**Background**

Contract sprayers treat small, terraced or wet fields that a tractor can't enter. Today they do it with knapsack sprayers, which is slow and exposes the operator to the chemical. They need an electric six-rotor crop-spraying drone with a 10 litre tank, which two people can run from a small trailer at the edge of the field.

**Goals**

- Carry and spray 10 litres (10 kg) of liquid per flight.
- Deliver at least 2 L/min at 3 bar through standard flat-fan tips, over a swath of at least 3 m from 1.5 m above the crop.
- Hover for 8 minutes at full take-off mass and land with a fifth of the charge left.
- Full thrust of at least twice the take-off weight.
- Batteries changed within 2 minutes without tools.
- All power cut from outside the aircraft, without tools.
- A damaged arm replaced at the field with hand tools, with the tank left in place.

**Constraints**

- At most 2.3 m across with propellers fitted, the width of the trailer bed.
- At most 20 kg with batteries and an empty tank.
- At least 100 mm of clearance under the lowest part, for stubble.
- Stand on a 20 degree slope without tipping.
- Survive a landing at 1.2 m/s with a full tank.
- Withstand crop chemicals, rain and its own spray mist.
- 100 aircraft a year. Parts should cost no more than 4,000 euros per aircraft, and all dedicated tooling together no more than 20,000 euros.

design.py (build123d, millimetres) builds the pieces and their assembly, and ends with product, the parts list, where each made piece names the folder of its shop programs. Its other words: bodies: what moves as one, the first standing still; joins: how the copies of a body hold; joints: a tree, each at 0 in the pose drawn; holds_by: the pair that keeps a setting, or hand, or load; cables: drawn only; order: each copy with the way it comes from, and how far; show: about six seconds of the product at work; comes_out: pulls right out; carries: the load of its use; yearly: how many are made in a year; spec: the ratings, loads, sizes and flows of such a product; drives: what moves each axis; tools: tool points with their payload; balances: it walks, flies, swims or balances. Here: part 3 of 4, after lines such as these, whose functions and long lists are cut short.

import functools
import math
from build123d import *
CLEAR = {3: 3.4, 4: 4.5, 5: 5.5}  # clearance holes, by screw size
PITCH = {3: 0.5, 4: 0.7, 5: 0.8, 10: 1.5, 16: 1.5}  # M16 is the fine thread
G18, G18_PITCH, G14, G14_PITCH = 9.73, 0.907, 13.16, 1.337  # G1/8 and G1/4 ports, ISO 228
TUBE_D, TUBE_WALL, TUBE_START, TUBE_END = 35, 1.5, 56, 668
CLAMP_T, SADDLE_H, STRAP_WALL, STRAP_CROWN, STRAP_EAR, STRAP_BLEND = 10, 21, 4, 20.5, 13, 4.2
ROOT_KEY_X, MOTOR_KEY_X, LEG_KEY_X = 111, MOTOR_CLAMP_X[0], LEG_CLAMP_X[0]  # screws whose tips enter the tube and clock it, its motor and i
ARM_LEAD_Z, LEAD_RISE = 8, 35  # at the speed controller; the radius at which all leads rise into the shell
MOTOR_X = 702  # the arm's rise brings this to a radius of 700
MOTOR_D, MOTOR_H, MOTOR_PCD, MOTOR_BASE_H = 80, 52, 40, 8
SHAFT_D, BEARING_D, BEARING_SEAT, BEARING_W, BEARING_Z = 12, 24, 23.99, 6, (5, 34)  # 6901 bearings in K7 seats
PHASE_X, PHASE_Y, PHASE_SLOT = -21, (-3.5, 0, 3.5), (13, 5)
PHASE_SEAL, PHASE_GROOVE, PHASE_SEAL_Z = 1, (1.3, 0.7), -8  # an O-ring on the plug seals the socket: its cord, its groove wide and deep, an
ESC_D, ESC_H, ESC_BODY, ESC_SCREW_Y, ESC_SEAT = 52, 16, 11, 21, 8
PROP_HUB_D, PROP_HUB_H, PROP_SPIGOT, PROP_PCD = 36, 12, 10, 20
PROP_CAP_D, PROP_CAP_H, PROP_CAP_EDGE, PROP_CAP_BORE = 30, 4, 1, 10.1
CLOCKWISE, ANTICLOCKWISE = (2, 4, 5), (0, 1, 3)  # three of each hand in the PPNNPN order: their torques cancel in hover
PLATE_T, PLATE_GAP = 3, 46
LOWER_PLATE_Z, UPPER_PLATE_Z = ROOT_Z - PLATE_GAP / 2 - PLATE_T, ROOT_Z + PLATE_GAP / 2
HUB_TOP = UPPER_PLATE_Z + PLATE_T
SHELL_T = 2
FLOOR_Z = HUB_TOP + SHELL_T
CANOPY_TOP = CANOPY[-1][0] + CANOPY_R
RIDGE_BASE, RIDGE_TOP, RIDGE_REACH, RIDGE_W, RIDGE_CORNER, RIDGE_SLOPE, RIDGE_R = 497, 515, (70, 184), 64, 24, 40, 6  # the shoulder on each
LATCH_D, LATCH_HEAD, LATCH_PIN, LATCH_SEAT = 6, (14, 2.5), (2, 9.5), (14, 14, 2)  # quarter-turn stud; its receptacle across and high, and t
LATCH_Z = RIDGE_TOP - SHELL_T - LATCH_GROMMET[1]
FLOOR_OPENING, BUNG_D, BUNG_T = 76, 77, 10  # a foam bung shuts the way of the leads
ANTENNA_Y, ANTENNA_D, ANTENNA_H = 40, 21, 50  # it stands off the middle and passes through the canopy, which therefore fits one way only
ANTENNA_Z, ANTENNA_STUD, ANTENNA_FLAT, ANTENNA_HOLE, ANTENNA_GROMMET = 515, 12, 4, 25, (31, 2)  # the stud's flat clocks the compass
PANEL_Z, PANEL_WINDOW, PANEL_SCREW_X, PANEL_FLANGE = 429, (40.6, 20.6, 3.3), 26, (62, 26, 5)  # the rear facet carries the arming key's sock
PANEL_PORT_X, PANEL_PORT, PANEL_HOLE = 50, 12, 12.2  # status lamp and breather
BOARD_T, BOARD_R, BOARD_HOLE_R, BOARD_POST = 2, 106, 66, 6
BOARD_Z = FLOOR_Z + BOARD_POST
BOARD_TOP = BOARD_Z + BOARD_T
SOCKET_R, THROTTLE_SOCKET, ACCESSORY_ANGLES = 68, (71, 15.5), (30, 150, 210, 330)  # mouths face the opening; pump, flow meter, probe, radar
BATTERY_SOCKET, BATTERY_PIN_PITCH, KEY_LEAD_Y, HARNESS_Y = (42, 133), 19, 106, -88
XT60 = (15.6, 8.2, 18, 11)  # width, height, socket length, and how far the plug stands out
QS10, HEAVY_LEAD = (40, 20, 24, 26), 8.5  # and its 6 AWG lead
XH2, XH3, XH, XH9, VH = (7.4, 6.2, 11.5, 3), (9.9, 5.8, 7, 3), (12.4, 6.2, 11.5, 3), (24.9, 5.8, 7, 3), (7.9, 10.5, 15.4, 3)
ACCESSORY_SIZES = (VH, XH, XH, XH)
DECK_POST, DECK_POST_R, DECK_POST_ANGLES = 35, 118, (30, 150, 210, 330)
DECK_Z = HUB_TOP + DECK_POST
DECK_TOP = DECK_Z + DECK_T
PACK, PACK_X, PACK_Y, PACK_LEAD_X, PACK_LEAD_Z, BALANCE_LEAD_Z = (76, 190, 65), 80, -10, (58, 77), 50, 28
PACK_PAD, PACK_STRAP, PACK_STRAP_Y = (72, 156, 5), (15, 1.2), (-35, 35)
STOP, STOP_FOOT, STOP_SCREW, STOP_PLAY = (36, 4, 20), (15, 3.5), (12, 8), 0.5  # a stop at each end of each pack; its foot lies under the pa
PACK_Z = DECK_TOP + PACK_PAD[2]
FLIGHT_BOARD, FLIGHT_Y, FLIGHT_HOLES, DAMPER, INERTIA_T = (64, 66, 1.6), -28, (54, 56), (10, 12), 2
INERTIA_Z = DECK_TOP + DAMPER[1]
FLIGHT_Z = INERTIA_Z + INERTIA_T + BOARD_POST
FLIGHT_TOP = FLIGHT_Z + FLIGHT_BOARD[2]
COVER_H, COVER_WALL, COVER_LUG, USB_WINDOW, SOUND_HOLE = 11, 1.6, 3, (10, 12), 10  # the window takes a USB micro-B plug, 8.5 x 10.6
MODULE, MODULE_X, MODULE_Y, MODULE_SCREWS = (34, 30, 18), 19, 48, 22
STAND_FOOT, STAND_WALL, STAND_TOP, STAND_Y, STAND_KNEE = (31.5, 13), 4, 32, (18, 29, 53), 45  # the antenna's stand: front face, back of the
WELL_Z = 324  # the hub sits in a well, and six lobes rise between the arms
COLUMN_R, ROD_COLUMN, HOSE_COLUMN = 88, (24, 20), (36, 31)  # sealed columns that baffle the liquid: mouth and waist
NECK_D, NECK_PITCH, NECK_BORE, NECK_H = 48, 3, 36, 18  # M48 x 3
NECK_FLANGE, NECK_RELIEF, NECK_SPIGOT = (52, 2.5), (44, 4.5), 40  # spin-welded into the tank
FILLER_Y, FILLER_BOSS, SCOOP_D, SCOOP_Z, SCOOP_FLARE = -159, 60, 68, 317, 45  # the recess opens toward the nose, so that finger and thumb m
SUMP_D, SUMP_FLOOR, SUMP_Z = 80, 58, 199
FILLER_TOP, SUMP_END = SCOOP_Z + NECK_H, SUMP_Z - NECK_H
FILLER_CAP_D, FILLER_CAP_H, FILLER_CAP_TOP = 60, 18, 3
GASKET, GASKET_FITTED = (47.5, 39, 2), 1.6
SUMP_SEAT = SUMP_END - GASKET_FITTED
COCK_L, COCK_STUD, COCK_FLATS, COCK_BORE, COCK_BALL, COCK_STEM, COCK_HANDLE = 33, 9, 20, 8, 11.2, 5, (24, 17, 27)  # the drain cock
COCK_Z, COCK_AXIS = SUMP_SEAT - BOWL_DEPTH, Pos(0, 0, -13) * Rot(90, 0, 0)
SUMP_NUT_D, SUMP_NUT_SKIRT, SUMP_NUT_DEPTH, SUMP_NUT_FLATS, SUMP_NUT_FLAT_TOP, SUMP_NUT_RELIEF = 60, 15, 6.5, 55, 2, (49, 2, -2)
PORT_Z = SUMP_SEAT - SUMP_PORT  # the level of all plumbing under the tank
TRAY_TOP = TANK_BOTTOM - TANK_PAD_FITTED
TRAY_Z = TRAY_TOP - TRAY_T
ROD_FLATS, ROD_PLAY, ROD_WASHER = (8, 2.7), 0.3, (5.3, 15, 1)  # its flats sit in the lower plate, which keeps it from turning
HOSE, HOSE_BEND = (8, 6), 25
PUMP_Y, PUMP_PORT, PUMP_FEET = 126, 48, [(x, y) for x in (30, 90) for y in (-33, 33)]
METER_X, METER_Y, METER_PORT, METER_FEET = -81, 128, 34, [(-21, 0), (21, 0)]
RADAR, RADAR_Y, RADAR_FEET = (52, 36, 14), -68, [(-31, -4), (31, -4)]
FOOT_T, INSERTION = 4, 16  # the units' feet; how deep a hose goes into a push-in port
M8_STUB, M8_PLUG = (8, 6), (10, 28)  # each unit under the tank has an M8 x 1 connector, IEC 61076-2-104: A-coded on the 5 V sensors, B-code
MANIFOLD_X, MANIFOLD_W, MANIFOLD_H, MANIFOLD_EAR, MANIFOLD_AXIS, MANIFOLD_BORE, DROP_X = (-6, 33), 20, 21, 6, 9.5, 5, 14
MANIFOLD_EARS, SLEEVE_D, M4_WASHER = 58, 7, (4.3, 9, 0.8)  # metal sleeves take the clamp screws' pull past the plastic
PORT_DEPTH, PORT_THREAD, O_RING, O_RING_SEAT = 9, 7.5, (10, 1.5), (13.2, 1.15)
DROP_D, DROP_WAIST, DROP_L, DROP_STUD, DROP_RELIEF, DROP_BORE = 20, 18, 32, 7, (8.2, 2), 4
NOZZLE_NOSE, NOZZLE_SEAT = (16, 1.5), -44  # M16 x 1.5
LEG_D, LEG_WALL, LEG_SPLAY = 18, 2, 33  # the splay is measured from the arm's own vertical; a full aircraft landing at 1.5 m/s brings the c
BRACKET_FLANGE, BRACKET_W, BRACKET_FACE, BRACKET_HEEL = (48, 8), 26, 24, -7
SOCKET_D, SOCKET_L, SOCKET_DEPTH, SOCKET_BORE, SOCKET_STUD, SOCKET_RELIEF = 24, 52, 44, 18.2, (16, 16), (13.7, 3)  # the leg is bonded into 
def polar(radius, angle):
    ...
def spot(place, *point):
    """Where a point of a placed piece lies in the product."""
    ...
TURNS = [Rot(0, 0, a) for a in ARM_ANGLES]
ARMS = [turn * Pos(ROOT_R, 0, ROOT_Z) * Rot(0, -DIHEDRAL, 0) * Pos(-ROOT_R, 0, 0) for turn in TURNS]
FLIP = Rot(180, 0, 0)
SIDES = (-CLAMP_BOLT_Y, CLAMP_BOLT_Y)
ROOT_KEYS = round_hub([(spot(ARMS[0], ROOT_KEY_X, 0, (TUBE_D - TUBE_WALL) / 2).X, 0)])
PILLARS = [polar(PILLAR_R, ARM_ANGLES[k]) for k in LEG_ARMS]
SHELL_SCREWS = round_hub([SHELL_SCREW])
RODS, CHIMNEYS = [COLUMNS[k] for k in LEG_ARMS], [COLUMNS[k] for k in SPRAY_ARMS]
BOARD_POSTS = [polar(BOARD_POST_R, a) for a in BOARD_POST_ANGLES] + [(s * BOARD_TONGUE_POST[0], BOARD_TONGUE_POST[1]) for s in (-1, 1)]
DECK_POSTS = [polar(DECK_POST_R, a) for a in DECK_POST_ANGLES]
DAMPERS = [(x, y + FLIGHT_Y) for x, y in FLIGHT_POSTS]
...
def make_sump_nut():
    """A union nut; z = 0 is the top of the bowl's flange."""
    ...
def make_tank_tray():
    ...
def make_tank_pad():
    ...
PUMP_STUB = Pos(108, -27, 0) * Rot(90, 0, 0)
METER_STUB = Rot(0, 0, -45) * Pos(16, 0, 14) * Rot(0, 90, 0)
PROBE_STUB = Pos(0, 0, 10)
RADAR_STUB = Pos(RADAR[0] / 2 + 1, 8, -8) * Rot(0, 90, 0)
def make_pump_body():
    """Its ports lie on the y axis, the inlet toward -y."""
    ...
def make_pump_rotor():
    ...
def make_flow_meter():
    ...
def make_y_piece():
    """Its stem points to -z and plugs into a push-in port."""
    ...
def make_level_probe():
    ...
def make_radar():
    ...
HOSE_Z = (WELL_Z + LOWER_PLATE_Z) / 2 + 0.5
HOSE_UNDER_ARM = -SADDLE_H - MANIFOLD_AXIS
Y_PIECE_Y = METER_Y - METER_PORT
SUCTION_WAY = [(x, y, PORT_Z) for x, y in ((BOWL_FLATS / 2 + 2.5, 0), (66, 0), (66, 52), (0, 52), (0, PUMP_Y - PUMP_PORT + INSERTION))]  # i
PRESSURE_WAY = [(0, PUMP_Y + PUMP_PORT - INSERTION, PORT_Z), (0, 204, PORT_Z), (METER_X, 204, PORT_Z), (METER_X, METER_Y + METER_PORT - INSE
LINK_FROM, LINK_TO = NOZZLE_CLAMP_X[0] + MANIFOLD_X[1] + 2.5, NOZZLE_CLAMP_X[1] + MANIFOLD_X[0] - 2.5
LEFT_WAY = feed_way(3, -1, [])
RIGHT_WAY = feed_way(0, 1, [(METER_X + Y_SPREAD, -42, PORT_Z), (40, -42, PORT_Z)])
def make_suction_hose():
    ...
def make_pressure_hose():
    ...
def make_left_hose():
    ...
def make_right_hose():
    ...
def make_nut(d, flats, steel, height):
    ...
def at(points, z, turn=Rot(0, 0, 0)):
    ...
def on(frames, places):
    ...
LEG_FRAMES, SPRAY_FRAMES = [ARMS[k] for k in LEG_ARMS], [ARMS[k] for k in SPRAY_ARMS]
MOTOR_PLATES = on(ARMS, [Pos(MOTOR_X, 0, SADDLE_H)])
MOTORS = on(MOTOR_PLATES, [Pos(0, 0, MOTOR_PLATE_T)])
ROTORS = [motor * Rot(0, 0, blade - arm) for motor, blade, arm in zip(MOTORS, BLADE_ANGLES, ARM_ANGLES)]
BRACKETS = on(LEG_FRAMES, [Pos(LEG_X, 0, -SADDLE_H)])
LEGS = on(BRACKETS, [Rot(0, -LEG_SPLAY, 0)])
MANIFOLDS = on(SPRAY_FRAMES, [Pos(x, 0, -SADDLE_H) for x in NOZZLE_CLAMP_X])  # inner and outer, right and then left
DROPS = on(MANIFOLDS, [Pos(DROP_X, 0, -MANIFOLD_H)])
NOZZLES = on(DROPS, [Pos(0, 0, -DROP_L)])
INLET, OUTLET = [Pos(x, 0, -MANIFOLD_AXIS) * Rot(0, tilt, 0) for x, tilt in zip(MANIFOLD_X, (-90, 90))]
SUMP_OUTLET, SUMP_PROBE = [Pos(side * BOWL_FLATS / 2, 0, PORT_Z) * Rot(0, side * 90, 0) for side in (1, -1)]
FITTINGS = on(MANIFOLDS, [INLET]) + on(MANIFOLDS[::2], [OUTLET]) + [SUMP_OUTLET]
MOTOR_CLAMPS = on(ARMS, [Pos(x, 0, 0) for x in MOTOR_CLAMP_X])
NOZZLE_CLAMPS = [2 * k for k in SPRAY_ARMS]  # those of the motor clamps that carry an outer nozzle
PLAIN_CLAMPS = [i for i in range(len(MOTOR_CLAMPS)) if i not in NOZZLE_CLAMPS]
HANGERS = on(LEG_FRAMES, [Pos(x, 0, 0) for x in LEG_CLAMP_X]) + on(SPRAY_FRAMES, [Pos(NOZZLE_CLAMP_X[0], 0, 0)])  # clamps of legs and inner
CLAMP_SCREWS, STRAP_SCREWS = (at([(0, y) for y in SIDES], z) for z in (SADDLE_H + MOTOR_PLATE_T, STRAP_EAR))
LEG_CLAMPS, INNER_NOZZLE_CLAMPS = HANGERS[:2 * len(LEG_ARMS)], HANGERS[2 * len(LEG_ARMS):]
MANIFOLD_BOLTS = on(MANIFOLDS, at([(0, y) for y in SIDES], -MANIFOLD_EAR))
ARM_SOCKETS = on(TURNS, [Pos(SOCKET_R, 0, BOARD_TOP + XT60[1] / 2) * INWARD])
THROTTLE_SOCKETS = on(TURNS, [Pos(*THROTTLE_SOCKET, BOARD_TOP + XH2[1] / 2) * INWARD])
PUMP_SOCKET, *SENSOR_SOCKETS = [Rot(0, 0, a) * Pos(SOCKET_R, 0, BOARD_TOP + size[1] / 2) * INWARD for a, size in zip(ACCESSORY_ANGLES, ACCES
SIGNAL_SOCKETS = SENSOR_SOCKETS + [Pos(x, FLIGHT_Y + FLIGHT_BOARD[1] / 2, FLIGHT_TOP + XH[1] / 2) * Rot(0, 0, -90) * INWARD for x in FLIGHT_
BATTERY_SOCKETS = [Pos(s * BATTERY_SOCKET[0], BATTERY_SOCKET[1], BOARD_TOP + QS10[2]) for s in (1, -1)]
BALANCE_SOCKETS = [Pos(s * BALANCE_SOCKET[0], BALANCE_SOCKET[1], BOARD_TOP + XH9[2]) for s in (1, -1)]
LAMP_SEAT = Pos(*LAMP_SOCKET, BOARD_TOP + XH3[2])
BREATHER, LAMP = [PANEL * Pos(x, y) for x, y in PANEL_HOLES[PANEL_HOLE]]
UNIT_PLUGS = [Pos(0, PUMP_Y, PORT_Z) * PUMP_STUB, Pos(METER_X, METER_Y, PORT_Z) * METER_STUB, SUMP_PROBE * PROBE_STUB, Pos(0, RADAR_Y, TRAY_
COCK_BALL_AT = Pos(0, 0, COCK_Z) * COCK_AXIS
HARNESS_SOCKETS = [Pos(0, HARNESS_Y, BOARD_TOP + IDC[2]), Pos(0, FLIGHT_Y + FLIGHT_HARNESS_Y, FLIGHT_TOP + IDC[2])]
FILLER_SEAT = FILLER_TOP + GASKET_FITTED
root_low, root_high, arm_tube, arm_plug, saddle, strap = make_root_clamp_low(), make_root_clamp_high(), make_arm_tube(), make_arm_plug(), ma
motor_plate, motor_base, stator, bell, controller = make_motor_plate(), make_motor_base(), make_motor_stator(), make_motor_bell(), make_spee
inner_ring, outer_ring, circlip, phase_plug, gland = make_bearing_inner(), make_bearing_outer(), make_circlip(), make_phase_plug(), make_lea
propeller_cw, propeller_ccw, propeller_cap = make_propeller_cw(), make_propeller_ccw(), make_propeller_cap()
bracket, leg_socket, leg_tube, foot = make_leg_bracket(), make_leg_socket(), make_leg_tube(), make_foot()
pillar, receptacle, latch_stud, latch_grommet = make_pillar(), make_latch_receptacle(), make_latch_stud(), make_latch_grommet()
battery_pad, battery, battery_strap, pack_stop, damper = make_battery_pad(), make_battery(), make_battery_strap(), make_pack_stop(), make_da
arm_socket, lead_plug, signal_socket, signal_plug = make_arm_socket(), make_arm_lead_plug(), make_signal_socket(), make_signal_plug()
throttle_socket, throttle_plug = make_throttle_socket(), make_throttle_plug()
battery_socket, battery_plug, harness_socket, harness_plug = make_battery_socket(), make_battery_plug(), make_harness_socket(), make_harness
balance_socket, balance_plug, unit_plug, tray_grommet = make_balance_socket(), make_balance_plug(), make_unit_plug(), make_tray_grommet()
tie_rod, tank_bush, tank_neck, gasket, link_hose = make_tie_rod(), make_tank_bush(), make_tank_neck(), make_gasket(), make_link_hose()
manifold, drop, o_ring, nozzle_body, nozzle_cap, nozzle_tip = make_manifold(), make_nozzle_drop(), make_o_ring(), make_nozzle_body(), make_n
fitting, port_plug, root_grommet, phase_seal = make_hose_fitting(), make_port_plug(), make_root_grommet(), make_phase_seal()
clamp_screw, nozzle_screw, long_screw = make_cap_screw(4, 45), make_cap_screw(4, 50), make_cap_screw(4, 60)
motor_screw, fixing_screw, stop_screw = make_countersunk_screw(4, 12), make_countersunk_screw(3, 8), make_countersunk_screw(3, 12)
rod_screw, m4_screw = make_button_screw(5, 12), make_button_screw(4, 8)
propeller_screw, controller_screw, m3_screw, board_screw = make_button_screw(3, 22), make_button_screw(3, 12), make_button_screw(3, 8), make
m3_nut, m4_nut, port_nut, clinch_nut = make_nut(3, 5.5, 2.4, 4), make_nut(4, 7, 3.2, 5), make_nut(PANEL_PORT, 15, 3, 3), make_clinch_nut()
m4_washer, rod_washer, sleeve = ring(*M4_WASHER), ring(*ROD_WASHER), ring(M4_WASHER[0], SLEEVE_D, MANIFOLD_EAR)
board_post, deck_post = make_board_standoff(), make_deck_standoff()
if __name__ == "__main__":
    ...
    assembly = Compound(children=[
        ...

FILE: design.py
        *[p * saddle for p in MOTOR_CLAMPS + on(HANGERS + [MOTOR_CLAMPS[i] for i in NOZZLE_CLAMPS], [FLIP])],  # Saddle
        *[p * strap for p in HANGERS + on([MOTOR_CLAMPS[i] for i in PLAIN_CLAMPS], [FLIP])],  # Strap
        *[p * clamp_screw for p in on(LEG_CLAMPS, STRAP_SCREWS) + on([MOTOR_CLAMPS[i] for i in PLAIN_CLAMPS], CLAMP_SCREWS)],  # Clamp screw
        *[p * nozzle_screw for p in on(INNER_NOZZLE_CLAMPS, STRAP_SCREWS)],  # Nozzle clamp screw
        *[p * long_screw for p in on([MOTOR_CLAMPS[i] for i in NOZZLE_CLAMPS], CLAMP_SCREWS)],  # Long clamp screw
        *[p * FLIP * m4_nut for p in on([MOTOR_CLAMPS[i] for i in PLAIN_CLAMPS], at([(0, y) for y in SIDES], -STRAP_EAR))],  # Clamp nut
        *[p * phase_plug for p in on(MOTORS, [Pos(PHASE_X, 0, 0)])],  # Phase plug
        *[p * phase_seal for p in on(MOTORS, [Pos(PHASE_X, 0, PHASE_SEAL_Z)])],  # Phase seal
        *[p * motor_plate for p in MOTOR_PLATES],  # Motor plate
        *[p * motor_base for p in MOTORS],  # Motor base
        *[p * stator for p in MOTORS],  # Motor stator
        *[p * bell for p in ROTORS],  # Motor bell
        *[p * outer_ring for p in on(MOTORS, [Pos(0, 0, z) for z in BEARING_Z])],  # Bearing outer ring
        *[p * inner_ring for p in on(MOTORS, [Pos(0, 0, z) for z in BEARING_Z])],  # Bearing inner ring
        *[p * Pos(0, 0, BEARING_Z[0] - 1.05) * circlip for p in ROTORS],  # Circlip
        *[p * motor_screw for p in on(MOTOR_PLATES, at(MOTOR_HOLES, 0, FLIP))],  # Motor screw
        *[p * controller for p in MOTOR_PLATES],  # Speed controller
        *[p * controller_screw for p in on(MOTOR_PLATES, at([(0, -ESC_SCREW_Y), (0, ESC_SCREW_Y)], -ESC_SEAT, FLIP))],  # Controller screw
        *[ROTORS[k] * Pos(0, 0, MOTOR_H) * propeller_cw for k in CLOCKWISE],  # Propeller CW
        *[ROTORS[k] * Pos(0, 0, MOTOR_H) * propeller_ccw for k in ANTICLOCKWISE],  # Propeller CCW
        *[p * Pos(0, 0, MOTOR_H + PROP_HUB_H) * propeller_cap for p in ROTORS],  # Propeller cap
        *[p * propeller_screw for p in on(ROTORS, at(PROP_HOLES, MOTOR_H + PROP_HUB_H + PROP_CAP_H))],  # Propeller screw
        *[p * bracket for p in BRACKETS],  # Leg bracket
        *[p * Pos(0, 0, -BRACKET_FACE) * leg_socket for p in LEGS],  # Leg socket
        *[p * Pos(0, 0, -LEG_TOP - LEG_L) * leg_tube for p in LEGS],  # Leg tube
        *[p * Pos(0, 0, -LEG_TOP - LEG_L) * foot for p in LEGS],  # Foot
        Pos(0, 0, 0) * make_lower_shell(),  # Lower shell-1
        Pos(0, 0, 0) * make_canopy_seal(),  # Canopy seal-1
        Pos(0, 0, 0) * make_canopy(),  # Canopy-1
        *[p * pillar for p in at(PILLARS, HUB_TOP)],  # Pillar
        *[p * rod_screw for p in at(PILLARS, UPPER_PLATE_Z, FLIP)],  # Pillar screw
        *[p * receptacle for p in at(PILLARS, LATCH_Z)],  # Latch receptacle
        *[p * latch_grommet for p in at(PILLARS, RIDGE_TOP - SHELL_T)],  # Latch grommet
        *[p * latch_stud for p in at(PILLARS, LATCH_Z)],  # Latch stud
        *[p * board_screw for p in at(SHELL_SCREWS, FLOOR_Z)],  # Shell screw
        Pos(0, 0, HUB_TOP + (SHELL_T - BUNG_T) / 2) * make_cable_bung(),  # Cable bung-1
        PANEL * make_key_socket(),  # Key socket-1
        *[PANEL * Pos(x, y) * m3_screw for x, y in PANEL_HOLES[CLEAR[3]]],  # Key socket screw
        PANEL * make_arming_key(),  # Arming key-1
        LAMP * make_status_lamp(),  # Status lamp-1
        BREATHER * make_breather(),  # Breather-1
        *[p * Pos(0, 0, -SHELL_T) * FLIP * port_nut for p in (LAMP, BREATHER)],  # Panel nut
        Pos(0, 0, DECK_TOP) * make_antenna_stand(),  # Antenna stand-1
        *[p * controller_screw for p in at(STAND_HOLES, DECK_TOP + STAND_WALL)],  # Stand screw
        Pos(0, ANTENNA_Y, ANTENNA_Z) * make_antenna(),  # Antenna-1
        Pos(0, ANTENNA_Y, ANTENNA_Z - STAND_WALL) * FLIP * make_nut(10, 16, 5, 5),  # Antenna nut-1
        Pos(0, ANTENNA_Y, CANOPY_TOP - SHELL_T) * make_antenna_grommet(),  # Antenna grommet-1
        *[p * board_post for p in at(BOARD_POSTS, FLOOR_Z) + at(DAMPERS, INERTIA_Z + INERTIA_T)],  # Board standoff
        Pos(0, 0, BOARD_Z) * make_power_board(),  # Power board-1
        *[p * board_screw for p in at(BOARD_POSTS, BOARD_TOP)],  # Board screw
        *[p * arm_socket for p in ARM_SOCKETS],  # Arm socket
        *[p * lead_plug for p in ARM_SOCKETS],  # Arm lead plug
        *[p * throttle_socket for p in THROTTLE_SOCKETS],  # Throttle socket
        *[p * throttle_plug for p in THROTTLE_SOCKETS],  # Throttle plug
        PUMP_SOCKET * make_pump_socket(),  # Pump socket-1
        PUMP_SOCKET * make_pump_plug(),  # Pump plug-1
        *[p * signal_socket for p in SIGNAL_SOCKETS],  # Signal socket
        *[p * signal_plug for p in SIGNAL_SOCKETS],  # Signal plug
        *[p * battery_socket for p in BATTERY_SOCKETS],  # Battery socket
        *[p * battery_plug for p in BATTERY_SOCKETS],  # Battery plug
        *[p * balance_socket for p in BALANCE_SOCKETS],  # Balance socket
        *[p * balance_plug for p in BALANCE_SOCKETS],  # Balance plug
        LAMP_SEAT * make_lamp_socket(),  # Lamp socket-1
        LAMP_SEAT * make_lamp_plug(),  # Lamp plug-1
        *[p * harness_socket for p in HARNESS_SOCKETS],  # Harness socket
        *[p * harness_plug for p in HARNESS_SOCKETS],  # Harness plug
        *[p * deck_post for p in at(DECK_POSTS, HUB_TOP)],  # Deck standoff
        Pos(0, 0, DECK_Z) * make_deck(),  # Deck-1
        *[p * m4_screw for p in at(DECK_POSTS, UPPER_PLATE_Z, FLIP) + at(DECK_POSTS, DECK_TOP)],  # Deck screw
        *[p * damper for p in at(DAMPERS, DECK_TOP)],  # Damper
        *[p * m3_nut for p in at(DAMPERS, DECK_Z, FLIP)],  # Damper nut
        Pos(0, FLIGHT_Y, INERTIA_Z) * make_inertia_plate(),  # Inertia plate-1

        Pos(0, FLIGHT_Y, FLIGHT_Z) * make_flight_board(),  # Flight board-1
        Pos(0, FLIGHT_Y, FLIGHT_TOP) * make_flight_cover(),  # Flight cover-1
        *[p * m3_screw for p in at(DAMPERS, FLIGHT_TOP + COVER_LUG)],  # Cover screw
        Pos(MODULE_X, MODULE_Y, DECK_TOP) * make_receiver(),  # Receiver-1
        Pos(-MODULE_X, MODULE_Y, DECK_TOP) * make_radio(),  # Radio-1
        *[p * m3_screw for p in at(MODULE_HOLES, DECK_Z, FLIP)],  # Module screw
        *[p * battery_pad for p in (Pos(PACK_X, PACK_Y, DECK_TOP), Pos(-PACK_X, PACK_Y, PACK_Z) * Rot(0, 180, 0))],  # Battery pad
        *[p * pack_stop for p in STOPS],  # Pack stop
        *[p * stop_screw for p in at(STOP_HOLES, DECK_TOP + STOP_FOOT[1])],  # Stop screw
        *[p * m3_nut for p in at(STOP_HOLES + STAND_HOLES, DECK_Z, FLIP)],  # Deck nut
        *[Pos(s * PACK_X, PACK_Y, PACK_Z) * battery for s in (1, -1)],  # Battery
        *[Pos(s * PACK_X, y, DECK_Z) * battery_strap for s in (1, -1) for y in PACK_STRAP_Y],  # Battery strap
        *[p * tie_rod for p in at(RODS, TRAY_TOP)],  # Tie rod
        *[p * rod_washer for p in at(RODS, LOWER_PLATE_Z + PLATE_T)],  # Rod washer
        *[p * rod_screw for p in at(RODS, LOWER_PLATE_Z + PLATE_T + ROD_WASHER[2]) + at(RODS, TRAY_Z, FLIP)],  # Rod screw
        *[p * tank_bush for p in at(RODS, WELL_Z)],  # Tank bush
        Pos(0, 0, 0) * make_tank(),  # Tank-1
        *[p * tank_neck for p in (Pos(0, FILLER_Y, SCOOP_Z), Pos(0, 0, SUMP_Z) * FLIP)],  # Tank neck
        Pos(0, FILLER_Y, FILLER_TOP) * make_filler_sieve(),  # Filler sieve-1
        Pos(0, FILLER_Y, FILLER_SEAT) * make_filler_cap(),  # Filler cap-1
        Pos(0, FILLER_Y, FILLER_SEAT) * make_vent_valve(),  # Vent valve-1
        *[p * gasket for p in (Pos(0, FILLER_Y, FILLER_SEAT) * FLIP, Pos(0, 0, SUMP_SEAT))],  # Gasket
        Pos(0, 0, SUMP_END) * FLIP * make_strainer(),  # Strainer-1
        Pos(0, 0, SUMP_SEAT) * make_sump_bowl(),  # Sump bowl-1
        Pos(0, 0, SUMP_SEAT) * make_sump_nut(),  # Sump nut-1
        SUMP_PROBE * make_level_probe(),  # Level probe-1
        Pos(0, 0, COCK_Z) * make_drain_cock_body(),  # Drain cock body-1
        COCK_BALL_AT * make_drain_cock_handle(),  # Drain cock handle-1
        Pos(0, 0, TRAY_TOP) * make_tank_pad(),  # Tank pad-1
        Pos(0, 0, TRAY_Z) * make_tank_tray(),  # Tank tray-1
        *[p * tray_grommet for p in at(CHIMNEYS, TRAY_Z)],  # Tray grommet
        Pos(0, PUMP_Y, PORT_Z) * make_pump_body(),  # Pump body-1
        Pos(0, PUMP_Y, PORT_Z) * make_pump_rotor(),  # Pump rotor-1
        *[p * m4_screw for p in at(PUMP_HOLES, TRAY_Z - FOOT_T, FLIP)],  # Pump screw
        Pos(METER_X, METER_Y, PORT_Z) * make_flow_meter(),  # Flow meter-1
        Pos(METER_X, Y_PIECE_Y, PORT_Z) * Rot(90, 0, 0) * make_y_piece(),  # Y piece-1
        Pos(0, RADAR_Y, TRAY_Z) * make_radar(),  # Radar-1
        *[p * m3_screw for p in at(METER_HOLES + RADAR_HOLES, TRAY_Z - FOOT_T, FLIP)],  # Sensor screw
        UNIT_PLUGS[0] * unit_plug,  # Pump lead plug-1
        *[p * unit_plug for p in UNIT_PLUGS[1:]],  # Unit plug
        *[p * manifold for p in MANIFOLDS],  # Manifold
        *[p * sleeve for p in MANIFOLD_BOLTS],  # Manifold sleeve
        *[p * FLIP * m4_washer for p in MANIFOLD_BOLTS],  # Manifold washer
        *[p * Pos(0, 0, -M4_WASHER[2]) * FLIP * m4_nut for p in MANIFOLD_BOLTS],  # Manifold nut
        *[p * fitting for p in FITTINGS],  # Hose fitting
        *[p * OUTLET * port_plug for p in MANIFOLDS[1::2]],  # Port plug
        *[p * Pos(0, 0, O_RING_SEAT[1] / 2) * o_ring for p in DROPS],  # O-ring
        *[p * drop for p in DROPS],  # Nozzle drop
        *[p * nozzle_body for p in NOZZLES],  # Nozzle body
        *[p * nozzle_tip for p in NOZZLES],  # Nozzle tip
        *[p * nozzle_cap for p in NOZZLES],  # Nozzle cap
        Pos(SUCTION_WAY[0]) * make_suction_hose(),  # Suction hose-1
        Pos(PRESSURE_WAY[0]) * make_pressure_hose(),  # Pressure hose-1
        Pos(RIGHT_WAY[0]) * make_right_hose(),  # Right hose-1
        Pos(LEFT_WAY[0]) * make_left_hose(),  # Left hose-1
        *[arm * Pos(LINK_FROM, 0, HOSE_UNDER_ARM) * link_hose for arm in SPRAY_FRAMES],  # Link hose
    ])


# ======== The product


def copies(name, *numbers):
    """Copies by their places in the assembly's line, counted from 0."""
    return [f"{name}-{n + 1}" for part in numbers for n in ([part] if isinstance(part, int) else part)]


def nth(name, k, each):
    """The k-th set of so many copies."""
    return copies(name, range(k * each, (k + 1) * each))


def way(place, *direction):
    return [round(v, 6) for v in spot(place, *direction) - place.position]


def put(names, direction=None, travel=None, **more):
    return {"put": [names] if isinstance(names, str) else names, **({"from": list(direction), "travel": travel} if direction else {}), **more}


def made(folder, material, finish, **more):
    return {"folder": folder, "material": material, "finish": finish, **more}


def bought(name, material, finish, grams, *threads, **more):
    return {"bought": name, "material": material, "finish": finish, "grams": grams, **({"threads": list(threads)} if threads else {}), **more}


def thread(male, d, start, end, pitch=None):
    return {"male": male, "d": d, "pitch": pitch or PITCH[d], "from": list(start), "to": list(end)}


def tapped(d, places, z0, z1):
    return [thread(False, d, (x, y, z0), (x, y, z1)) for x, y in places]


def stud(d, z0, z1, pitch=None):
    return thread(True, d, (0, 0, z0), (0, 0, z1), pitch)


def port(d, z0, z1, pitch=None):
    return thread(False, d, (0, 0, z0), (0, 0, z1), pitch)


def m8_thread(place):
    return thread(True, M8_STUB[0], spot(place, 0, 0, M8_STUB[1]), place.position, 1)


def fastener(name):
    return {"bought": name, "material": "stainless steel 304", "finish": "stainless steel"}


ALLOY, BLACK, BRIGHT, YELLOW = "aluminium 6061-T6", "black anodised", "aluminium", "#f7b500 plastic"
MOTOR_NAME = "brushless outrunner motor 7020, 130 KV, 44.4 V, 45 A"
PUMP_NAME = "diaphragm pump with motor, 12 V 45 W, 6 L/min free, 3.5 L/min at 3 bar"
COCK_NAME = "mini ball valve G1/4, polypropylene with FKM seals, bore 8, with spout"
LATCH_NAME = "quarter-turn fastener, 6 mm stud with a folding bail and receptacle with M5 stud"
CARBON = "#1d1d1f plastic"
ABOVE, BELOW = (0, 0, 1), (0, 0, -1)
PROPELLERS = {**dict(zip(CLOCKWISE, nth("Propeller CW", 0, 3))), **dict(zip(ANTICLOCKWISE, nth("Propeller CCW", 0, 3)))}
ARM_PLUGS = nth("Arm plug", 0, 4) + nth("Nose arm plug", 0, 2)
ROTOR_NAMES = ("right rotor", "rear right rotor", "rear left rotor", "left rotor", "front left rotor", "front right rotor")
LEG_FACE = Rot(0, -LEG_SPLAY, 0)

PIECES = {
    "Lower plate": made("lower_plate", "aluminium 7075-T6", BLACK),
    "Upper plate": made("upper_plate", "aluminium 7075-T6", BLACK, threads=tapped(3, ROOT_KEYS + SHELL_SCREWS + BOARD_POSTS, PLATE_T, 0)),
    "Root clamp low": made("root_clamp_low", ALLOY, BLACK),
    "Root clamp high": made("root_clamp_high", ALLOY, BLACK),
    "Arm plug": made("arm_plug", "ABS", "black plastic"),
    "Nose arm plug": made("arm_plug", "ABS", "#a3232b plastic"),
    "Saddle": made("saddle", ALLOY, BRIGHT),
    "Strap": made("strap", "aluminium 7075-T6", BRIGHT),
    "Motor plate": made("motor_plate", ALLOY, BLACK),
    "Propeller cap": made("propeller_cap", ALLOY, BLACK),
    "Leg bracket": made("leg_bracket", ALLOY, BLACK, threads=[thread(False, SOCKET_STUD[0], spot(LEG_FACE, 0, 0, -BRACKET_FACE), (0, 0, 0))]),
    "Leg socket": made("leg_socket", "aluminium 7075-T6", BLACK, threads=[stud(*SOCKET_STUD, SOCKET_RELIEF[1])]),
    "Lower shell": made("lower_shell", "ABS", "black paint"),
    "Canopy": made("canopy", "ABS", "black paint"),
    "Pillar": made("pillar", ALLOY, BLACK),
    "Cable bung": made("cable_bung", "foam", "black foam"),
    "Antenna stand": made("antenna_stand", "PA12", "dark grey plastic"),
    "Power board": made("power_board", "FR4", "green"),
    "Flight board": made("flight_board", "FR4", "green"),
    "Flight cover": made("flight_cover", "PA12", "dark grey plastic"),
    "Inertia plate": made("inertia_plate", "stainless steel 304", "stainless steel"),
    "Deck": made("deck", "phenolic laminate", "black plastic"),
    "Battery pad": made("battery_pad", "foam", "black foam"),
    "Pack stop": made("pack_stop", "PA12", "dark grey plastic"),
    "Tie rod": made("tie_rod", ALLOY, BLACK),
    "Tank bush": made("tank_bush", "acetal (POM)", "black plastic"),
    "Tank": made("tank", "HDPE", YELLOW),
    "Tank neck": made("tank_neck", "HDPE", YELLOW, threads=[stud(NECK_D, NECK_H, NECK_FLANGE[1] + NECK_RELIEF[1], NECK_PITCH)]),
    "Gasket": made("gasket", "rubber FKM", "black rubber"),
    "Sump bowl": made("sump_bowl", "acetal (POM)", "black plastic"),
    "Sump nut": made("sump_nut", "acetal (POM)", "black plastic", threads=[port(NECK_D, SUMP_NUT_SKIRT, SUMP_NUT_RELIEF[1], NECK_PITCH)]),
    "Tank pad": made("tank_pad", "foam", "black foam"),
    "Tank tray": made("tank_tray", ALLOY, BLACK),
    "Manifold": made("manifold", "acetal (POM)", "black plastic", threads=[thread(False, G18, (DROP_X, 0, O_RING_SEAT[1] - MANIFOLD_H), (DROP_X, 0, PORT_THREAD - MANIFOLD_H), G18_PITCH)]),
    "Nozzle drop": made("nozzle_drop", "acetal (POM)", "black plastic", threads=[stud(G18, DROP_STUD, DROP_RELIEF[1], G18_PITCH)]),
    "Arm tube": bought("roll-wrapped carbon tube 35 x 32, cut to 612 and drilled", "carbon fibre", CARBON, 150),
    "Leg tube": bought(f"roll-wrapped carbon tube 18 x 14, cut to {LEG_L:.0f}", "carbon fibre", CARBON, 59),
    "Motor base": bought(MOTOR_NAME, "aluminium 7075", BLACK, 88, *tapped(4, MOTOR_HOLES, 0, MOTOR_BASE_H)),
    "Motor stator": bought(MOTOR_NAME, "copper on silicon steel", "copper", 230),
    "Motor bell": bought(MOTOR_NAME, "aluminium and steel", BLACK, 170, *tapped(3, PROP_HOLES, MOTOR_H, MOTOR_H - 8)),
    "Bearing outer ring": {"bought": "BEARING 6901"},
    "Bearing inner ring": {"bought": "BEARING 6901"},
    "Circlip": bought("shaft circlip DIN 471 12 x 1, groove 11.5 x 1.1", "spring steel", "blackened spring steel", 0.5, flexible=True),
    "Speed controller": bought("field-oriented speed controller, 12 cells, 80 A, potted", "aluminium", "#47131a anodised", 70),
    "Phase plug": bought("three-pole flanged bullet plug, 60 A, potted on the motor's leads", "PA6", "yellow plastic", 4),
    "Phase seal": bought("O-ring 13.5 x 1, laid in an oval groove", "rubber FKM", "black rubber", 0.07),
    "Lead gland": bought("split rubber gland for a 20 mm hole, for leads of 4.5, 4.5 and 2.5", "rubber EPDM", "black rubber", 2.5),
    "Propeller CW": bought("carbon propeller 650 x 215, clockwise", "carbon fibre", "#2f2f31 plastic", 85),
    "Propeller CCW": bought("carbon propeller 650 x 215, anticlockwise", "carbon fibre", "#2f2f31 plastic", 85),
    "Foot": bought("rubber tube foot for 18 mm, with a steel disc moulded in", "rubber EPDM", "black rubber", 9),
    "Root grommet": bought("push-in rubber end bush for 35 x 1.5 tube, bore 24", "rubber EPDM", "black rubber", 4.5),
    "Canopy seal": bought("self-adhesive EPDM foam strip 4 x 3, 1250 long", "foam", "black foam", 3),
    "Edge trim": bought("rubber U edge trim for a 3 mm panel, 300 long", "rubber EPDM", "black rubber", 6, flexible=True),
    "Tray grommet": bought("rubber grommet for a 29 mm hole, 29 x 25, 4 mm panel", "rubber EPDM", "black rubber", 3, flexible=True),
    "Antenna grommet": bought("rubber grommet for a 25 mm hole, 25 x 21, 2 mm panel", "rubber EPDM", "black rubber", 2.5, flexible=True),
    "Latch grommet": bought("rubber grommet for a 10 mm hole, 10 x 6, 2 mm panel", "rubber EPDM", "black rubber", 0.6, flexible=True),
    "Latch receptacle": bought(LATCH_NAME, "stainless steel 304", "stainless steel", 11, stud(5, -LATCH_SEAT[1], -LATCH_SEAT[1] - 8)),
    "Latch stud": bought(LATCH_NAME, "stainless steel 304", "blackened steel", 6),
    "Key socket": bought("QS10 panel socket with sealing flange and 6 AWG leads, 180 A, 400 A peak", "PA6", "black plastic", 45, *tapped(3, PANEL_HOLES[CLEAR[3]], -SHELL_T, -SHELL_T - PANEL_FLANGE[2])),
    "Arming key": bought("QS10-S anti-spark loop key, the main switch, 180 A, 400 A peak", "PA6", "#c0281e plastic", 42),
    "Status lamp": bought("sealed panel indicator lamp 12 mm, LED, 12 V DC 0.3 W, green and red", "PC", "#2f9e44 plastic", 6, stud(PANEL_PORT, 0, -16, 1)),
    "Breather": bought("membrane breather M12 x 1, IP67, with seal", "PA6", "black plastic", 2, stud(PANEL_PORT, 0, -10, 1)),
    "Panel nut": bought("panel nut M12 x 1, 15 across flats", "PA6", "black plastic", 0.4, port(PANEL_PORT, 0, 3, 1)),
    "Antenna": bought("helical GNSS antenna with compass, 5 V, with coaxial and four-core leads, M10 stud with a flat", "ASA", "black plastic", 28, stud(10, 0, -ANTENNA_STUD)),
    "Receiver": bought("RTK satellite receiver module 5 V 0.6 W", "aluminium", "grey anodised", 30, *tapped(3, [(s * MODULE_SCREWS / 2, 0) for s in (-1, 1)], 0, 7)),
    "Radio": bought("data and control radio module 900 MHz, 5 V 2 W, with whip", "aluminium", BLACK, 38, *tapped(3, [(s * MODULE_SCREWS / 2, 0) for s in (-1, 1)], 0, 7)),
    "Radar": bought("24 GHz radar altimeter 5 V 1 W", "ASA", "black plastic", 45, m8_thread(RADAR_STUB)),
    "Level probe": bought("optical liquid level sensor G1/8, 5 V, with seal", "PPSU", "black plastic", 6, stud(G18, 0, -8, G18_PITCH), m8_thread(PROBE_STUB)),
    "Flow meter": bought("turbine flow meter 5 V, 0.3 to 6 L/min, 8 mm push-in ports", "acetal", "black plastic", 42, m8_thread(METER_STUB)),
    "Pump body": bought(PUMP_NAME, "PA6-GF30 and steel", "black plastic", 380, m8_thread(PUMP_STUB)),
    "Pump rotor": bought(PUMP_NAME, "copper on silicon steel", "copper", 150),
    "Pump lead plug": bought("M8 cable plug, B-coded, 5 poles, 30 V, 3 A a pole, two poles to each lead, IP67", "TPU and brass", "black plastic", 5, port(M8_STUB[0], 0, M8_STUB[1] + 1, 1)),
    "Unit plug": bought("M8 cable plug, 4 poles, 30 V, 3 A, IP67", "TPU and brass", "black plastic", 5, port(M8_STUB[0], 0, M8_STUB[1] + 1, 1)),
    "Drain cock body": bought(COCK_NAME, "PP", "black plastic", 9, stud(G14, COCK_STUD, 0, G14_PITCH)),
    "Drain cock handle": bought(COCK_NAME, "PP", "black plastic", 3),
    "Battery": bought("lithium polymer pack, 6 cells, 22.2 V 16 Ah 25 C, with balance lead and thermistor", "lithium polymer", "#23306b plastic", 2000),
    "Battery strap": bought("hook-and-loop strap 15 x 400", "fabric", "black fabric", 5, flexible=True),
    "Damper": bought("silicone gel mount 10 x 12 M3, stud and tapped hole, 0.85 N/mm", "silicone", "#3b6fb5 rubber", 2, stud(3, 0, -8), port(3, DAMPER[1], DAMPER[1] - 4.5)),
    "Arm socket": bought("XT60PW board socket, 60 A", "PA6", "yellow plastic", 4),
    "Arm lead plug": bought("XT60 cable plug, 60 A", "PA6", "yellow plastic", 4),
    "Battery socket": bought("QS10 socket with 10 mm solder pins, 180 A, 400 A peak", "PA6", "black plastic", 28),
    "Battery plug": bought("QS10 cable plug, 180 A, 400 A peak", "PA6", "black plastic", 32),
    "Balance socket": bought("JST XH top-entry socket, 9 ways, 3 A", "PA6", "white plastic", 1.1),
    "Balance plug": bought("JST XH cable plug, 9 ways, 3 A", "PA6", "white plastic", 1),
    "Lamp socket": bought("JST XH top-entry socket, 3 ways, 3 A", "PA6", "white plastic", 0.4),
    "Lamp plug": bought("JST XH cable plug, 3 ways, 3 A", "PA6", "white plastic", 0.4),
    "Throttle socket": bought("JST XH side-entry socket, 2 ways, 3 A", "PA6", "white plastic", 0.4),
    "Throttle plug": bought("JST XH cable plug, 2 ways, 3 A", "PA6", "white plastic", 0.3),
    "Pump socket": bought("JST VH side-entry socket, 2 ways, 10 A", "PA6", "white plastic", 0.8),
    "Pump plug": bought("JST VH cable plug, 2 ways, 10 A", "PA6", "white plastic", 0.9),
    "Signal socket": bought("JST XH side-entry socket, 4 ways, 3 A", "PA6", "white plastic", 0.6),
    "Signal plug": bought("JST XH cable plug, 4 ways, 3 A", "PA6", "white plastic", 0.5),
    "Harness socket": bought("IDC board socket, 26 ways, 2.54 pitch, 1 A", "PBT-GF30", "black plastic", 3),
    "Harness plug": bought("IDC cable plug, 26 ways, 2.54 pitch, 1 A", "PBT-GF30", "grey plastic", 3),
    "Filler cap": bought("vented tank cap M48 x 3", "PP", "black plastic", 19, port(NECK_D, -GASKET_FITTED, FILLER_CAP_TOP - FILLER_CAP_H, NECK_PITCH)),
    "Vent valve": bought("duckbill and umbrella vent valve for a 5 mm hole, opens inward at 5 mbar and outward at 50 mbar", "rubber FKM", "black rubber", 0.5),
    "Filler sieve": bought("filler sieve for a 36 neck, 40 deep, 30 mesh", "PP", "white plastic", 5),
    "Strainer": bought("suction strainer for a 36 neck, 20 deep, 50 mesh", "PP", "white plastic", 3),
    "Hose fitting": bought("push-in water fitting G1/8, 8 mm tube, 10 bar, with seal", "acetal", "black plastic", 4, stud(G18, 0, -6, G18_PITCH)),
    "Port plug": bought("screw plug G1/8 with seal, hexagon socket 5, 10 bar", "acetal", "black plastic", 1.2, stud(G18, 0, -6, G18_PITCH)),
    "Y piece": bought("push-in Y piece with 8 mm stem, 8 mm tubes, 10 bar", "acetal", "black plastic", 12),
    "O-ring": {"bought": "ORING 10x1.5", "material": "rubber FKM", "finish": "black rubber"},
    "Nozzle body": bought("anti-drip nozzle body G1/8, with seal", "acetal", "#2a2224 plastic", 26, stud(G18, 0, 6, G18_PITCH), stud(NOZZLE_NOSE[0], NOZZLE_SEAT, -28, NOZZLE_NOSE[1])),
    "Nozzle cap": bought("nozzle cap nut M16 x 1.5", "acetal", "black plastic", 7, port(NOZZLE_NOSE[0], -31, NOZZLE_SEAT - 1, NOZZLE_NOSE[1])),
    "Nozzle tip": bought("110 degree flat fan tip, 0.6 L/min at 3 bar", "acetal", "black plastic", 2),
    "Suction hose": bought("polyurethane hose 8 x 6, 174 long", "TPU", "clear", 5, flexible=True, tube=HOSE[0]),
    "Pressure hose": bought("polyurethane hose 8 x 6, 164 long", "TPU", "clear", 4, flexible=True, tube=HOSE[0]),
    "Right hose": bought("polyurethane hose 8 x 6, 647 long", "TPU", "clear", 17, flexible=True, tube=HOSE[0]),
    "Left hose": bought("polyurethane hose 8 x 6, 438 long", "TPU", "clear", 11, flexible=True, tube=HOSE[0]),
    "Link hose": bought("polyurethane hose 8 x 6, 282 long", "TPU", "clear", 7, flexible=True, tube=HOSE[0]),
    "Manifold sleeve": bought("aluminium spacer 7 x 4.3 x 6", "aluminium 6061", BRIGHT, 0.4),
    "Rod washer": bought("large or penny washer ISO7093 M5, 15 x 1, zinc steel", "mild steel", "zinc steel", 1.2),
    "Board standoff": bought("brass spacer bolt M3, 6 long with a 6 mm stud", "brass", "brass", 1.4, stud(3, 0, -6), port(3, BOARD_POST, BOARD_POST - 4.5)),
    "Deck standoff": bought("aluminium spacer bolt M4, 35 long, 8 across flats, tapped at both ends", "aluminium 6061", BRIGHT, 4.6, port(4, 0, 10), port(4, DECK_POST, DECK_POST - 10)),
    # Screws that go into tapped holes have a nylon locking patch; leg sockets and latch receptacles are set with thread-locker
    # Root bolts and clamp screws are tightened to 2 N m, about 2.5 kN, which brings a strap to 300 MPa
    "Root bolt": fastener("ISO4762 M4x55"),
    "Root nut": {**fastener("CLINCH M4"), "material": "stainless steel A286, age-hardened"},  # the grade for hard sheet: it is clinched into 7075-T6
    "Root clamp screw": fastener("ISO10642 M3x8"),
    "Root key screw": fastener("ISO4762 M3x12"),
    "Key screw": fastener("ISO4762 M4x12"),
    "Leg key screw": fastener("ISO4762 M4x16"),
    "Clamp screw": fastener("ISO4762 M4x45"),
    "Nozzle clamp screw": fastener("ISO4762 M4x50"),
    "Long clamp screw": fastener("ISO4762 M4x60"),
    "Clamp nut": fastener("ISO10511 M4"),
    "Manifold washer": fastener("ISO7089 M4"),
    "Manifold nut": fastener("ISO10511 M4"),
    "Motor screw": fastener("ISO10642 M4x12"),
    "Controller screw": fastener("ISO7380 M3x12"),
    "Propeller screw": fastener("ISO7380 M3x22"),
    "Pillar screw": fastener("ISO7380 M5x12"),
    "Shell screw": fastener("ISO7380 M3x6"),
    "Key socket screw": fastener("ISO7380 M3x8"),
    "Stand screw": fastener("ISO7380 M3x12"),
    "Stop screw": fastener("ISO10642 M3x12"),
    "Deck nut": fastener("ISO10511 M3"),
    "Antenna nut": fastener("ISO4035 M10"),
    "Board screw": fastener("ISO7380 M3x6"),
    "Deck screw": fastener("ISO7380 M4x8"),
    "Damper nut": fastener("ISO10511 M3"),
    "Cover screw": fastener("ISO7380 M3x8"),
    "Module screw": fastener("ISO7380 M3x8"),
    "Rod screw": fastener("ISO7380 M5x12"),
    "Pump screw": fastener("ISO7380 M4x8"),
    "Sensor screw": fastener("ISO7380 M3x8"),
}


def plain_clamps(k):
    """Which of the strapped motor clamps belong to arm k."""
    return [n for n, i in enumerate(PLAIN_CLAMPS) if i // 2 == k]


def pairs(name, sets):
    return [c for n in sets for c in nth(name, n, 2)]


def hanger_saddles(*numbers):
    return copies("Saddle", [len(MOTOR_CLAMPS) + n for n in numbers])


def arm_steps(k):
    """A motor is built up and screwed to its plate; the leads are drawn through the arm, and the plate is clamped to it.
    The bell is pressed into the upper bearing while a tube through the empty lower seat backs its inner ring. The lower bearing follows under a sleeve
    that bears on both its rings, with base and bell each backed, so that no force passes through the balls."""
    up, down, out, back = (way(ARMS[k], *v) for v in (ABOVE, BELOW, (1, 0, 0), (-1, 0, 0)))
    bearing = lambda n: copies("Bearing outer ring", 2 * k + n) + copies("Bearing inner ring", 2 * k + n)
    own = plain_clamps(k)
    return [
        {"group": f"motor {k + 1}", "steps": [
            put(copies("Motor base", k)), put(copies("Motor stator", k), up, 40), put(bearing(1), up, 15), put(copies("Motor bell", k), up, 50), put(bearing(0), down, 15),
            put(copies("Circlip", k), down, 10), put(copies("Phase plug", k), down, 10), put(copies("Motor plate", k), down, 20), put(nth("Motor screw", k, 4), down, 25),
            put(copies("Phase seal", k), down, 10), put(copies("Speed controller", k), down, 20), put(nth("Controller screw", k, 2), down, 25)]},
        {"group": f"arm {k + 1}", "steps": [
            put(copies("Arm tube", k)), put(copies("Root grommet", k), back, 12), put(ARM_PLUGS[k], out, 35), put(copies("Lead gland", k), out, 10), put(nth("Saddle", k, 2), up, 25),
            put(f"@motor {k + 1}", up, 50), put(copies("Key screw", k), up, 50), put(copies("Strap", [len(HANGERS) + n for n in own]), down, 25),
            put(pairs("Clamp screw", [len(LEG_CLAMPS) + n for n in own]), up, 60), put(pairs("Clamp nut", own), down, 15)]},
        put(f"@arm {k + 1}", out, 130)]


def leg_steps(n):
    up, down, along = way(LEG_FRAMES[n], *ABOVE), way(LEG_FRAMES[n], *BELOW), way(LEGS[n], *BELOW)
    return [
        put(hanger_saddles(2 * n, 2 * n + 1), down, 25), put(copies("Leg bracket", n), down, 20), put(copies("Leg key screw", n), down, 40), put(nth("Strap", n, 2), up, 25),
        put(nth("Clamp screw", n, 4), up, 55), put(copies("Leg socket", n), along, 25), put(copies("Leg tube", n), along, 50), put(copies("Foot", n), along, 30)]


def nozzle_steps(n):
    """Manifold n is fitted out on the bench, and then clamped under its arm."""
    side, outer = divmod(n, 2)
    up, down, out, back = (way(SPRAY_FRAMES[side], *v) for v in (ABOVE, BELOW, (1, 0, 0), (-1, 0, 0)))
    hanger = len(LEG_CLAMPS) + side
    bench = {"group": f"nozzle {n + 1}", "steps": [
        put(copies("Manifold", n)), put(nth("Manifold sleeve", n, 2), up, 10), put(copies("Hose fitting", n), back, 10),
        put(copies("Port plug", side) if outer else copies("Hose fitting", 4 + side), out, 10),
        put(copies("O-ring", n), down, 10), put(copies("Nozzle drop", n), down, 12), put(copies("Nozzle body", n), down, 12),
        put(copies("Nozzle tip", n), down, 10), put(copies("Nozzle cap", n), down, 35)]}
    nuts = [put(nth("Manifold washer", n, 2), down, 20), put(nth("Manifold nut", n, 2), down, 20)]
    if outer:
        return [bench, put(hanger_saddles(len(HANGERS) + side), down, 25), put(f"@nozzle {n + 1}", down, 20), put(nth("Long clamp screw", side, 2), up, 70), *nuts]
    return [bench, put(hanger_saddles(hanger), down, 25), put(f"@nozzle {n + 1}", down, 20), put(copies("Strap", hanger), up, 25), put(nth("Nozzle clamp screw", side, 2), up, 60), *nuts]


SIX = range(6)
OUTSIDE = way(PANEL, *ABOVE)
POWER_SOCKETS = (copies("Arm socket", SIX) + copies("Throttle socket", SIX) + nth("Signal socket", 0, 3) + nth("Battery socket", 0, 2) + nth("Balance socket", 0, 2)
                 + ["Pump socket-1", "Lamp socket-1", "Harness socket-1"])
FLIGHT_SOCKETS = nth("Signal socket", 1, 3) + ["Harness socket-2"]
ORDER = [
    put("Lower plate-1"), put(nth("Root nut", 0, 24), BELOW, 10), put("Edge trim-1", ABOVE, 10),
    put(copies("Root clamp low", SIX) + copies("Root clamp high", SIX), ABOVE, 10), put(nth("Root clamp screw", 0, 24), BELOW, 15),
    put(nth("Tie rod", 0, 4), BELOW, 10), put(nth("Rod washer", 0, 4), ABOVE, 30), put(nth("Rod screw", 0, 4), ABOVE, 40),
    {"group": "upper plate", "steps": [
        put("Upper plate-1"), put(nth("Root clamp low", 1, 6) + nth("Root clamp high", 1, 6), BELOW, 10), put(nth("Root clamp screw", 1, 24), ABOVE, 15),
        put(nth("Pillar", 0, 4) + nth("Deck standoff", 0, 4), ABOVE, 10), put(nth("Pillar screw", 0, 4) + nth("Deck screw", 0, 4), BELOW, 40)]},
    put("@upper plate", ABOVE, 30), put(nth("Root bolt", 0, 24), ABOVE, 65),  # left slack until the arms are in
    *[step for k in SIX for step in arm_steps(k)], put(copies("Root key screw", SIX), ABOVE, 15),
    *[step for n in range(4) for step in leg_steps(n)], *[step for n in range(4) for step in nozzle_steps(n)],
    put("Lower shell-1", ABOVE, 140), put(copies("Shell screw", SIX), ABOVE, 80), put(nth("Board standoff", 0, 7), ABOVE, 80), put(nth("Latch receptacle", 0, 4), ABOVE, 15),
    {"group": "tank", "steps": [put("Tank-1"), put("Tank neck-1", ABOVE, 70), put("Tank neck-2", BELOW, 10)]},
    put(nth("Tank bush", 0, 4), BELOW, 145), put("@tank", BELOW, 190),
    {"group": "tray", "steps": [
        put("Tank tray-1"), put(nth("Tray grommet", 0, 2), ABOVE, 10), put("Tank pad-1", ABOVE, 10), put(["Flow meter-1", "Radar-1"], BELOW, 10), put(nth("Sensor screw", 0, 4), BELOW, 60),
        put("Y piece-1", (0, -1, 0), 20)]},
    put("@tray", BELOW, 40), put(nth("Rod screw", 1, 4), BELOW, 65),
    {"group": "sump", "steps": [
        put("Sump nut-1"), put("Sump bowl-1", ABOVE, 50), put("Hose fitting-7", (1, 0, 0), 22), put("Level probe-1", (-1, 0, 0), 30), put(["Drain cock body-1", "Drain cock handle-1"], BELOW, 15),
        put("Gasket-2", ABOVE, 20), put("Strainer-1", ABOVE, 20)]},
    put("@sump", BELOW, 60), put(["Pump body-1", "Pump rotor-1"], BELOW, 30), put(nth("Pump screw", 0, 4), BELOW, 60),
    # The four cables are let down the columns from the open hub, plug first, and screwed to their units
    *[put(name, path=[way(plug, 0, 0, 8), [0, 0, -70]]) for name, plug in zip(["Pump lead plug-1", *nth("Unit plug", 0, 3)], UNIT_PLUGS)],
    *[put(name, in_place="threaded") for name in ("Suction hose-1", "Pressure hose-1", "Right hose-1", "Left hose-1", "Link hose-1", "Link hose-2")],
    put("Cable bung-1", ABOVE, 140),
    {"group": "power board", "steps": [put("Power board-1"), put(POWER_SOCKETS, ABOVE, 10)]},
    put("@power board", ABOVE, 130), put(nth("Board screw", 0, 7), ABOVE, 70),
    put("Key socket-1", path=[way(PANEL, 0, 0, -4), [0, 0, 90]]), put(nth("Key socket screw", 0, 2), OUTSIDE, 15),
    put(["Status lamp-1", "Breather-1"], OUTSIDE, 20), put(nth("Panel nut", 0, 2), path=[way(PANEL, 0, 0, -15), [0, 0, 80]]), put("Lamp plug-1", ABOVE, 120),
    *[put(copies("Arm lead plug", k) + copies("Throttle plug", k), path=[way(ARM_SOCKETS[k], 0, 0, 12), [0, 0, 70]]) for k in SIX],
    *[put(plug, path=[way(socket, 0, 0, 12), [0, 0, 70]]) for plug, socket in zip(["Pump plug-1", *nth("Signal plug", 0, 3)], [PUMP_SOCKET, *SENSOR_SOCKETS])],
    put("Harness plug-1", ABOVE, 60),
    {"group": "flight board", "steps": [put("Flight board-1"), put(FLIGHT_SOCKETS, ABOVE, 10)]},
    {"group": "antenna", "steps": [put("Antenna stand-1"), put("Antenna-1", ABOVE, 20), put("Antenna nut-1", BELOW, 90)]},
    {"group": "deck", "steps": [
        put("Deck-1"), put(nth("Pack stop", 0, 4), ABOVE, 10), put(nth("Stop screw", 0, 8), ABOVE, 30), put(nth("Deck nut", 0, 8), BELOW, 10), put(nth("Battery pad", 0, 2), ABOVE, 25),
        put(nth("Damper", 0, 4), ABOVE, 12), put(nth("Damper nut", 0, 4), BELOW, 10), put("Inertia plate-1", ABOVE, 15), put(copies("Board standoff", range(7, 11)), ABOVE, 15),
        put("@flight board", ABOVE, 10), put("Flight cover-1", ABOVE, 20), put(nth("Cover screw", 0, 4), ABOVE, 20), put(nth("Signal plug", 1, 3), (0, 1, 0), 10),
        put(["Receiver-1", "Radio-1"], ABOVE, 40), put(nth("Module screw", 0, 4), BELOW, 12), put("@antenna", ABOVE, 80), put(nth("Stand screw", 0, 2), ABOVE, 95),
        put(copies("Deck nut", 8, 9), BELOW, 10), put("Harness plug-2", ABOVE, 15)]},
    put("@deck", ABOVE, 110), put(nth("Deck screw", 1, 4), ABOVE, 50), put("Canopy seal-1", ABOVE, 130),
    put("Filler sieve-1", path=[[0, 0, 43], [0, -70, 0]]),
    {"group": "filler cap", "steps": [put("Filler cap-1"), put("Vent valve-1", ABOVE, 15), put("Gasket-1", BELOW, 20)]}, put("@filler cap", path=[[0, 0, 20], [0, -70, 0]]),
    put(nth("Battery", 0, 2), ABOVE, 100), put(nth("Battery strap", 0, 4), in_place="tied"), put(nth("Battery plug", 0, 2) + nth("Balance plug", 0, 2), ABOVE, 120),
    {"group": "canopy", "steps": [put("Canopy-1"), put(["Antenna grommet-1", *nth("Latch grommet", 0, 4)], ABOVE, 20)]},
    put("@canopy", ABOVE, 130),
    *[put(copies("Latch stud", n), ABOVE, 20, turn={"at": [x, y, LATCH_Z], "axis": [0, 0, 1], "angle": 90}) for n, (x, y) in enumerate(PILLARS)],
    *[put(names, way(ARMS[k], *ABOVE), 30) for k in SIX for names in (PROPELLERS[k], copies("Propeller cap", k), nth("Propeller screw", k, 4))],
    put("Arming key-1", OUTSIDE, 25),
]

JOINS = [
    *[[nut, "Lower plate-1", "press"] for nut in nth("Root nut", 0, 24)],
    *[join for k in SIX for join in ([f"Root grommet-{k + 1}", f"Arm tube-{k + 1}", "press"], [f"Lead gland-{k + 1}", ARM_PLUGS[k], "press"])],
    ["Cable bung-1", "Lower shell-1", "press"],
    *[[f"Motor stator-{k + 1}", f"Motor base-{k + 1}", "glue"] for k in SIX],  # high-strength retaining compound for 175 C
    *[[ring, f"Motor base-{k + 1}", "press"] for k in SIX for ring in nth("Bearing outer ring", k, 2)],
    *[[ring, f"Motor bell-{k + 1}", "press"] for k in SIX for ring in nth("Bearing inner ring", k, 2)],
    *[[f"Circlip-{k + 1}", f"Motor bell-{k + 1}", "snap"] for k in SIX],
    *[join for n in range(1, 5) for join in ([f"Leg tube-{n}", f"Leg socket-{n}", "glue"], [f"Foot-{n}", f"Leg tube-{n}", "press"])],
    *[[socket, "Power board-1", "solder"] for socket in POWER_SOCKETS],
    *[[socket, "Flight board-1", "solder"] for socket in FLIGHT_SOCKETS],
    *[[f"{plug}-{n + 1}", f"{socket}-{n + 1}", "press"] for plug, socket, count in (
        ("Arm lead plug", "Arm socket", 6), ("Throttle plug", "Throttle socket", 6), ("Pump plug", "Pump socket", 1), ("Signal plug", "Signal socket", 6), ("Battery plug", "Battery socket", 2),
        ("Balance plug", "Balance socket", 2), ("Lamp plug", "Lamp socket", 1), ("Harness plug", "Harness socket", 2), ("Arming key", "Key socket", 1)) for n in range(count)],
    *[[pad, "Deck-1", "glue"] for pad in nth("Battery pad", 0, 2)],
    *[[strap, held, "tie"] for n in range(2) for strap in nth("Battery strap", n, 2) for held in (f"Battery-{n + 1}", "Deck-1")],
    ["Canopy seal-1", "Lower shell-1", "glue"], ["Tank pad-1", "Tank tray-1", "glue"],
    ["Vent valve-1", "Filler cap-1", "snap"],
    ["Gasket-1", "Filler cap-1", "press"],
    *[[neck, "Tank-1", "weld"] for neck in nth("Tank neck", 0, 2)], ["Filler sieve-1", "Tank neck-1", "rests"], ["Strainer-1", "Sump bowl-1", "rests"],
    ["Y piece-1", "Flow meter-1", "press"],
    *[[hose_name, end, "press"] for hose_name, ends in {
        "Suction hose-1": ("Hose fitting-7", "Pump body-1"), "Pressure hose-1": ("Pump body-1", "Flow meter-1"), "Right hose-1": ("Y piece-1", "Hose fitting-1"),
        "Left hose-1": ("Y piece-1", "Hose fitting-3"), "Link hose-1": ("Hose fitting-5", "Hose fitting-2"), "Link hose-2": ("Hose fitting-6", "Hose fitting-4")}.items() for end in ends],
]


def cable(d, colour, *corners, bend=None):
    """A cable on the frame that runs straight from corner to corner and rounds each with the bend radius."""
    corners, bend = [Vector(c) for c in corners], bend or 3.6 * d
    ways = [(b - a).normalized() for a, b in zip(corners, corners[1:])]
    through = [(corners[0], ways[0])]
    for corner, before, after in zip(corners[1:], ways, ways[1:]):
        back = bend * math.tan(math.radians(before.get_angle(after)) / 2)
        through += [(corner - before * back, before), (corner + after * back, after)]
    through.append((corners[-1], ways[-1]))
    return {"d": d, "finish": f"{colour} rubber", "through": [["frame", [round(v, 2) for v in p], [round(v, 4) for v in w]] for p, w in through]}


def arm_cable(k, colour, d, outer_y, root_y, socket):
    """From the speed controller through the tube, then up through the bung into its plug."""
    plug = spot(TURNS[k].inverse() * socket, 0, 0, (XT60 if socket in ARM_SOCKETS else XH2)[3])
    root = spot(ARMS[0], TUBE_START + 30, root_y, -3)
    ends = [(plug.X, root_y, plug.Z)] if socket in ARM_SOCKETS else [(plug.X - 8, plug.Y, plug.Z), tuple(plug)]
    return cable(d, colour, *(spot(ARMS[k], x, outer_y, ARM_LEAD_Z) for x in (MOTOR_X - ESC_D / 2, MOTOR_KEY_X - 30)), spot(ARMS[k], MOTOR_KEY_X - 130, root_y, -3),
                 *(spot(TURNS[k], *p) for p in ((LEAD_RISE, root_y, root.Z - 2), (LEAD_RISE, root_y, plug.Z), *ends)))


def tray_cable(n, ahead, *corners):
    """From a unit's plug up a column of the tank, under the lower plate, and up through the bung to the power board."""
    angle, size = ACCESSORY_ANGLES[n], ACCESSORY_SIZES[n]
    (x, y), z = polar(LEAD_RISE, angle), BOARD_TOP + size[1] / 2
    rise = (math.copysign(COLUMN_R - 9, x), math.copysign(4, y))
    return cable(TRAY_CABLES[n], "black", *(spot(UNIT_PLUGS[n], 0, 0, M8_PLUG[1] + more) for more in (0, ahead)), *corners, (*rise, TRAY_Z - 13), (*rise, HOSE_Z), (x, y, HOSE_Z), (x, y, z),
                 (*polar(SOCKET_R - size[3], angle), z))


def battery_lead(side, n):
    """From a pack's end to a pin of its plug, the inner one first; plus lies toward +x."""
    x, pin, end, z = side * PACK_LEAD_X[n], side * (BATTERY_SOCKET[0] + (n - 0.5) * BATTERY_PIN_PITCH), PACK_Y + PACK[1] / 2, PACK_Z + PACK_LEAD_Z
    return cable(HEAVY_LEAD, "red" if (n == 1) == (side == 1) else "black", (x, end, z), (x, end + 11, z), (pin, BATTERY_SOCKET[1], z), (pin, BATTERY_SOCKET[1], BOARD_TOP + QS10[2] + QS10[3]),
                 bend=3.1 * HEAVY_LEAD)


def balance_lead(socket):
    (x, y, _), z = socket.position, PACK_Z + BALANCE_LEAD_Z
    return cable(4, "white", (x, PACK_Y + PACK[1] / 2, z), (x, y, z), spot(socket, 0, 0, XH9[3]))


def key_lead(x, y):
    """From the back of the arming key's socket over to its hole in the power board."""
    back = spot(PANEL, x, 0, -QS10[2])
    return cable(HEAVY_LEAD, "red", back, (x, y, back.Z + (back.Y - y) * math.tan(math.radians(BOWL_SLOPE))), (x, y, BOARD_TOP), bend=3.05 * HEAVY_LEAD)
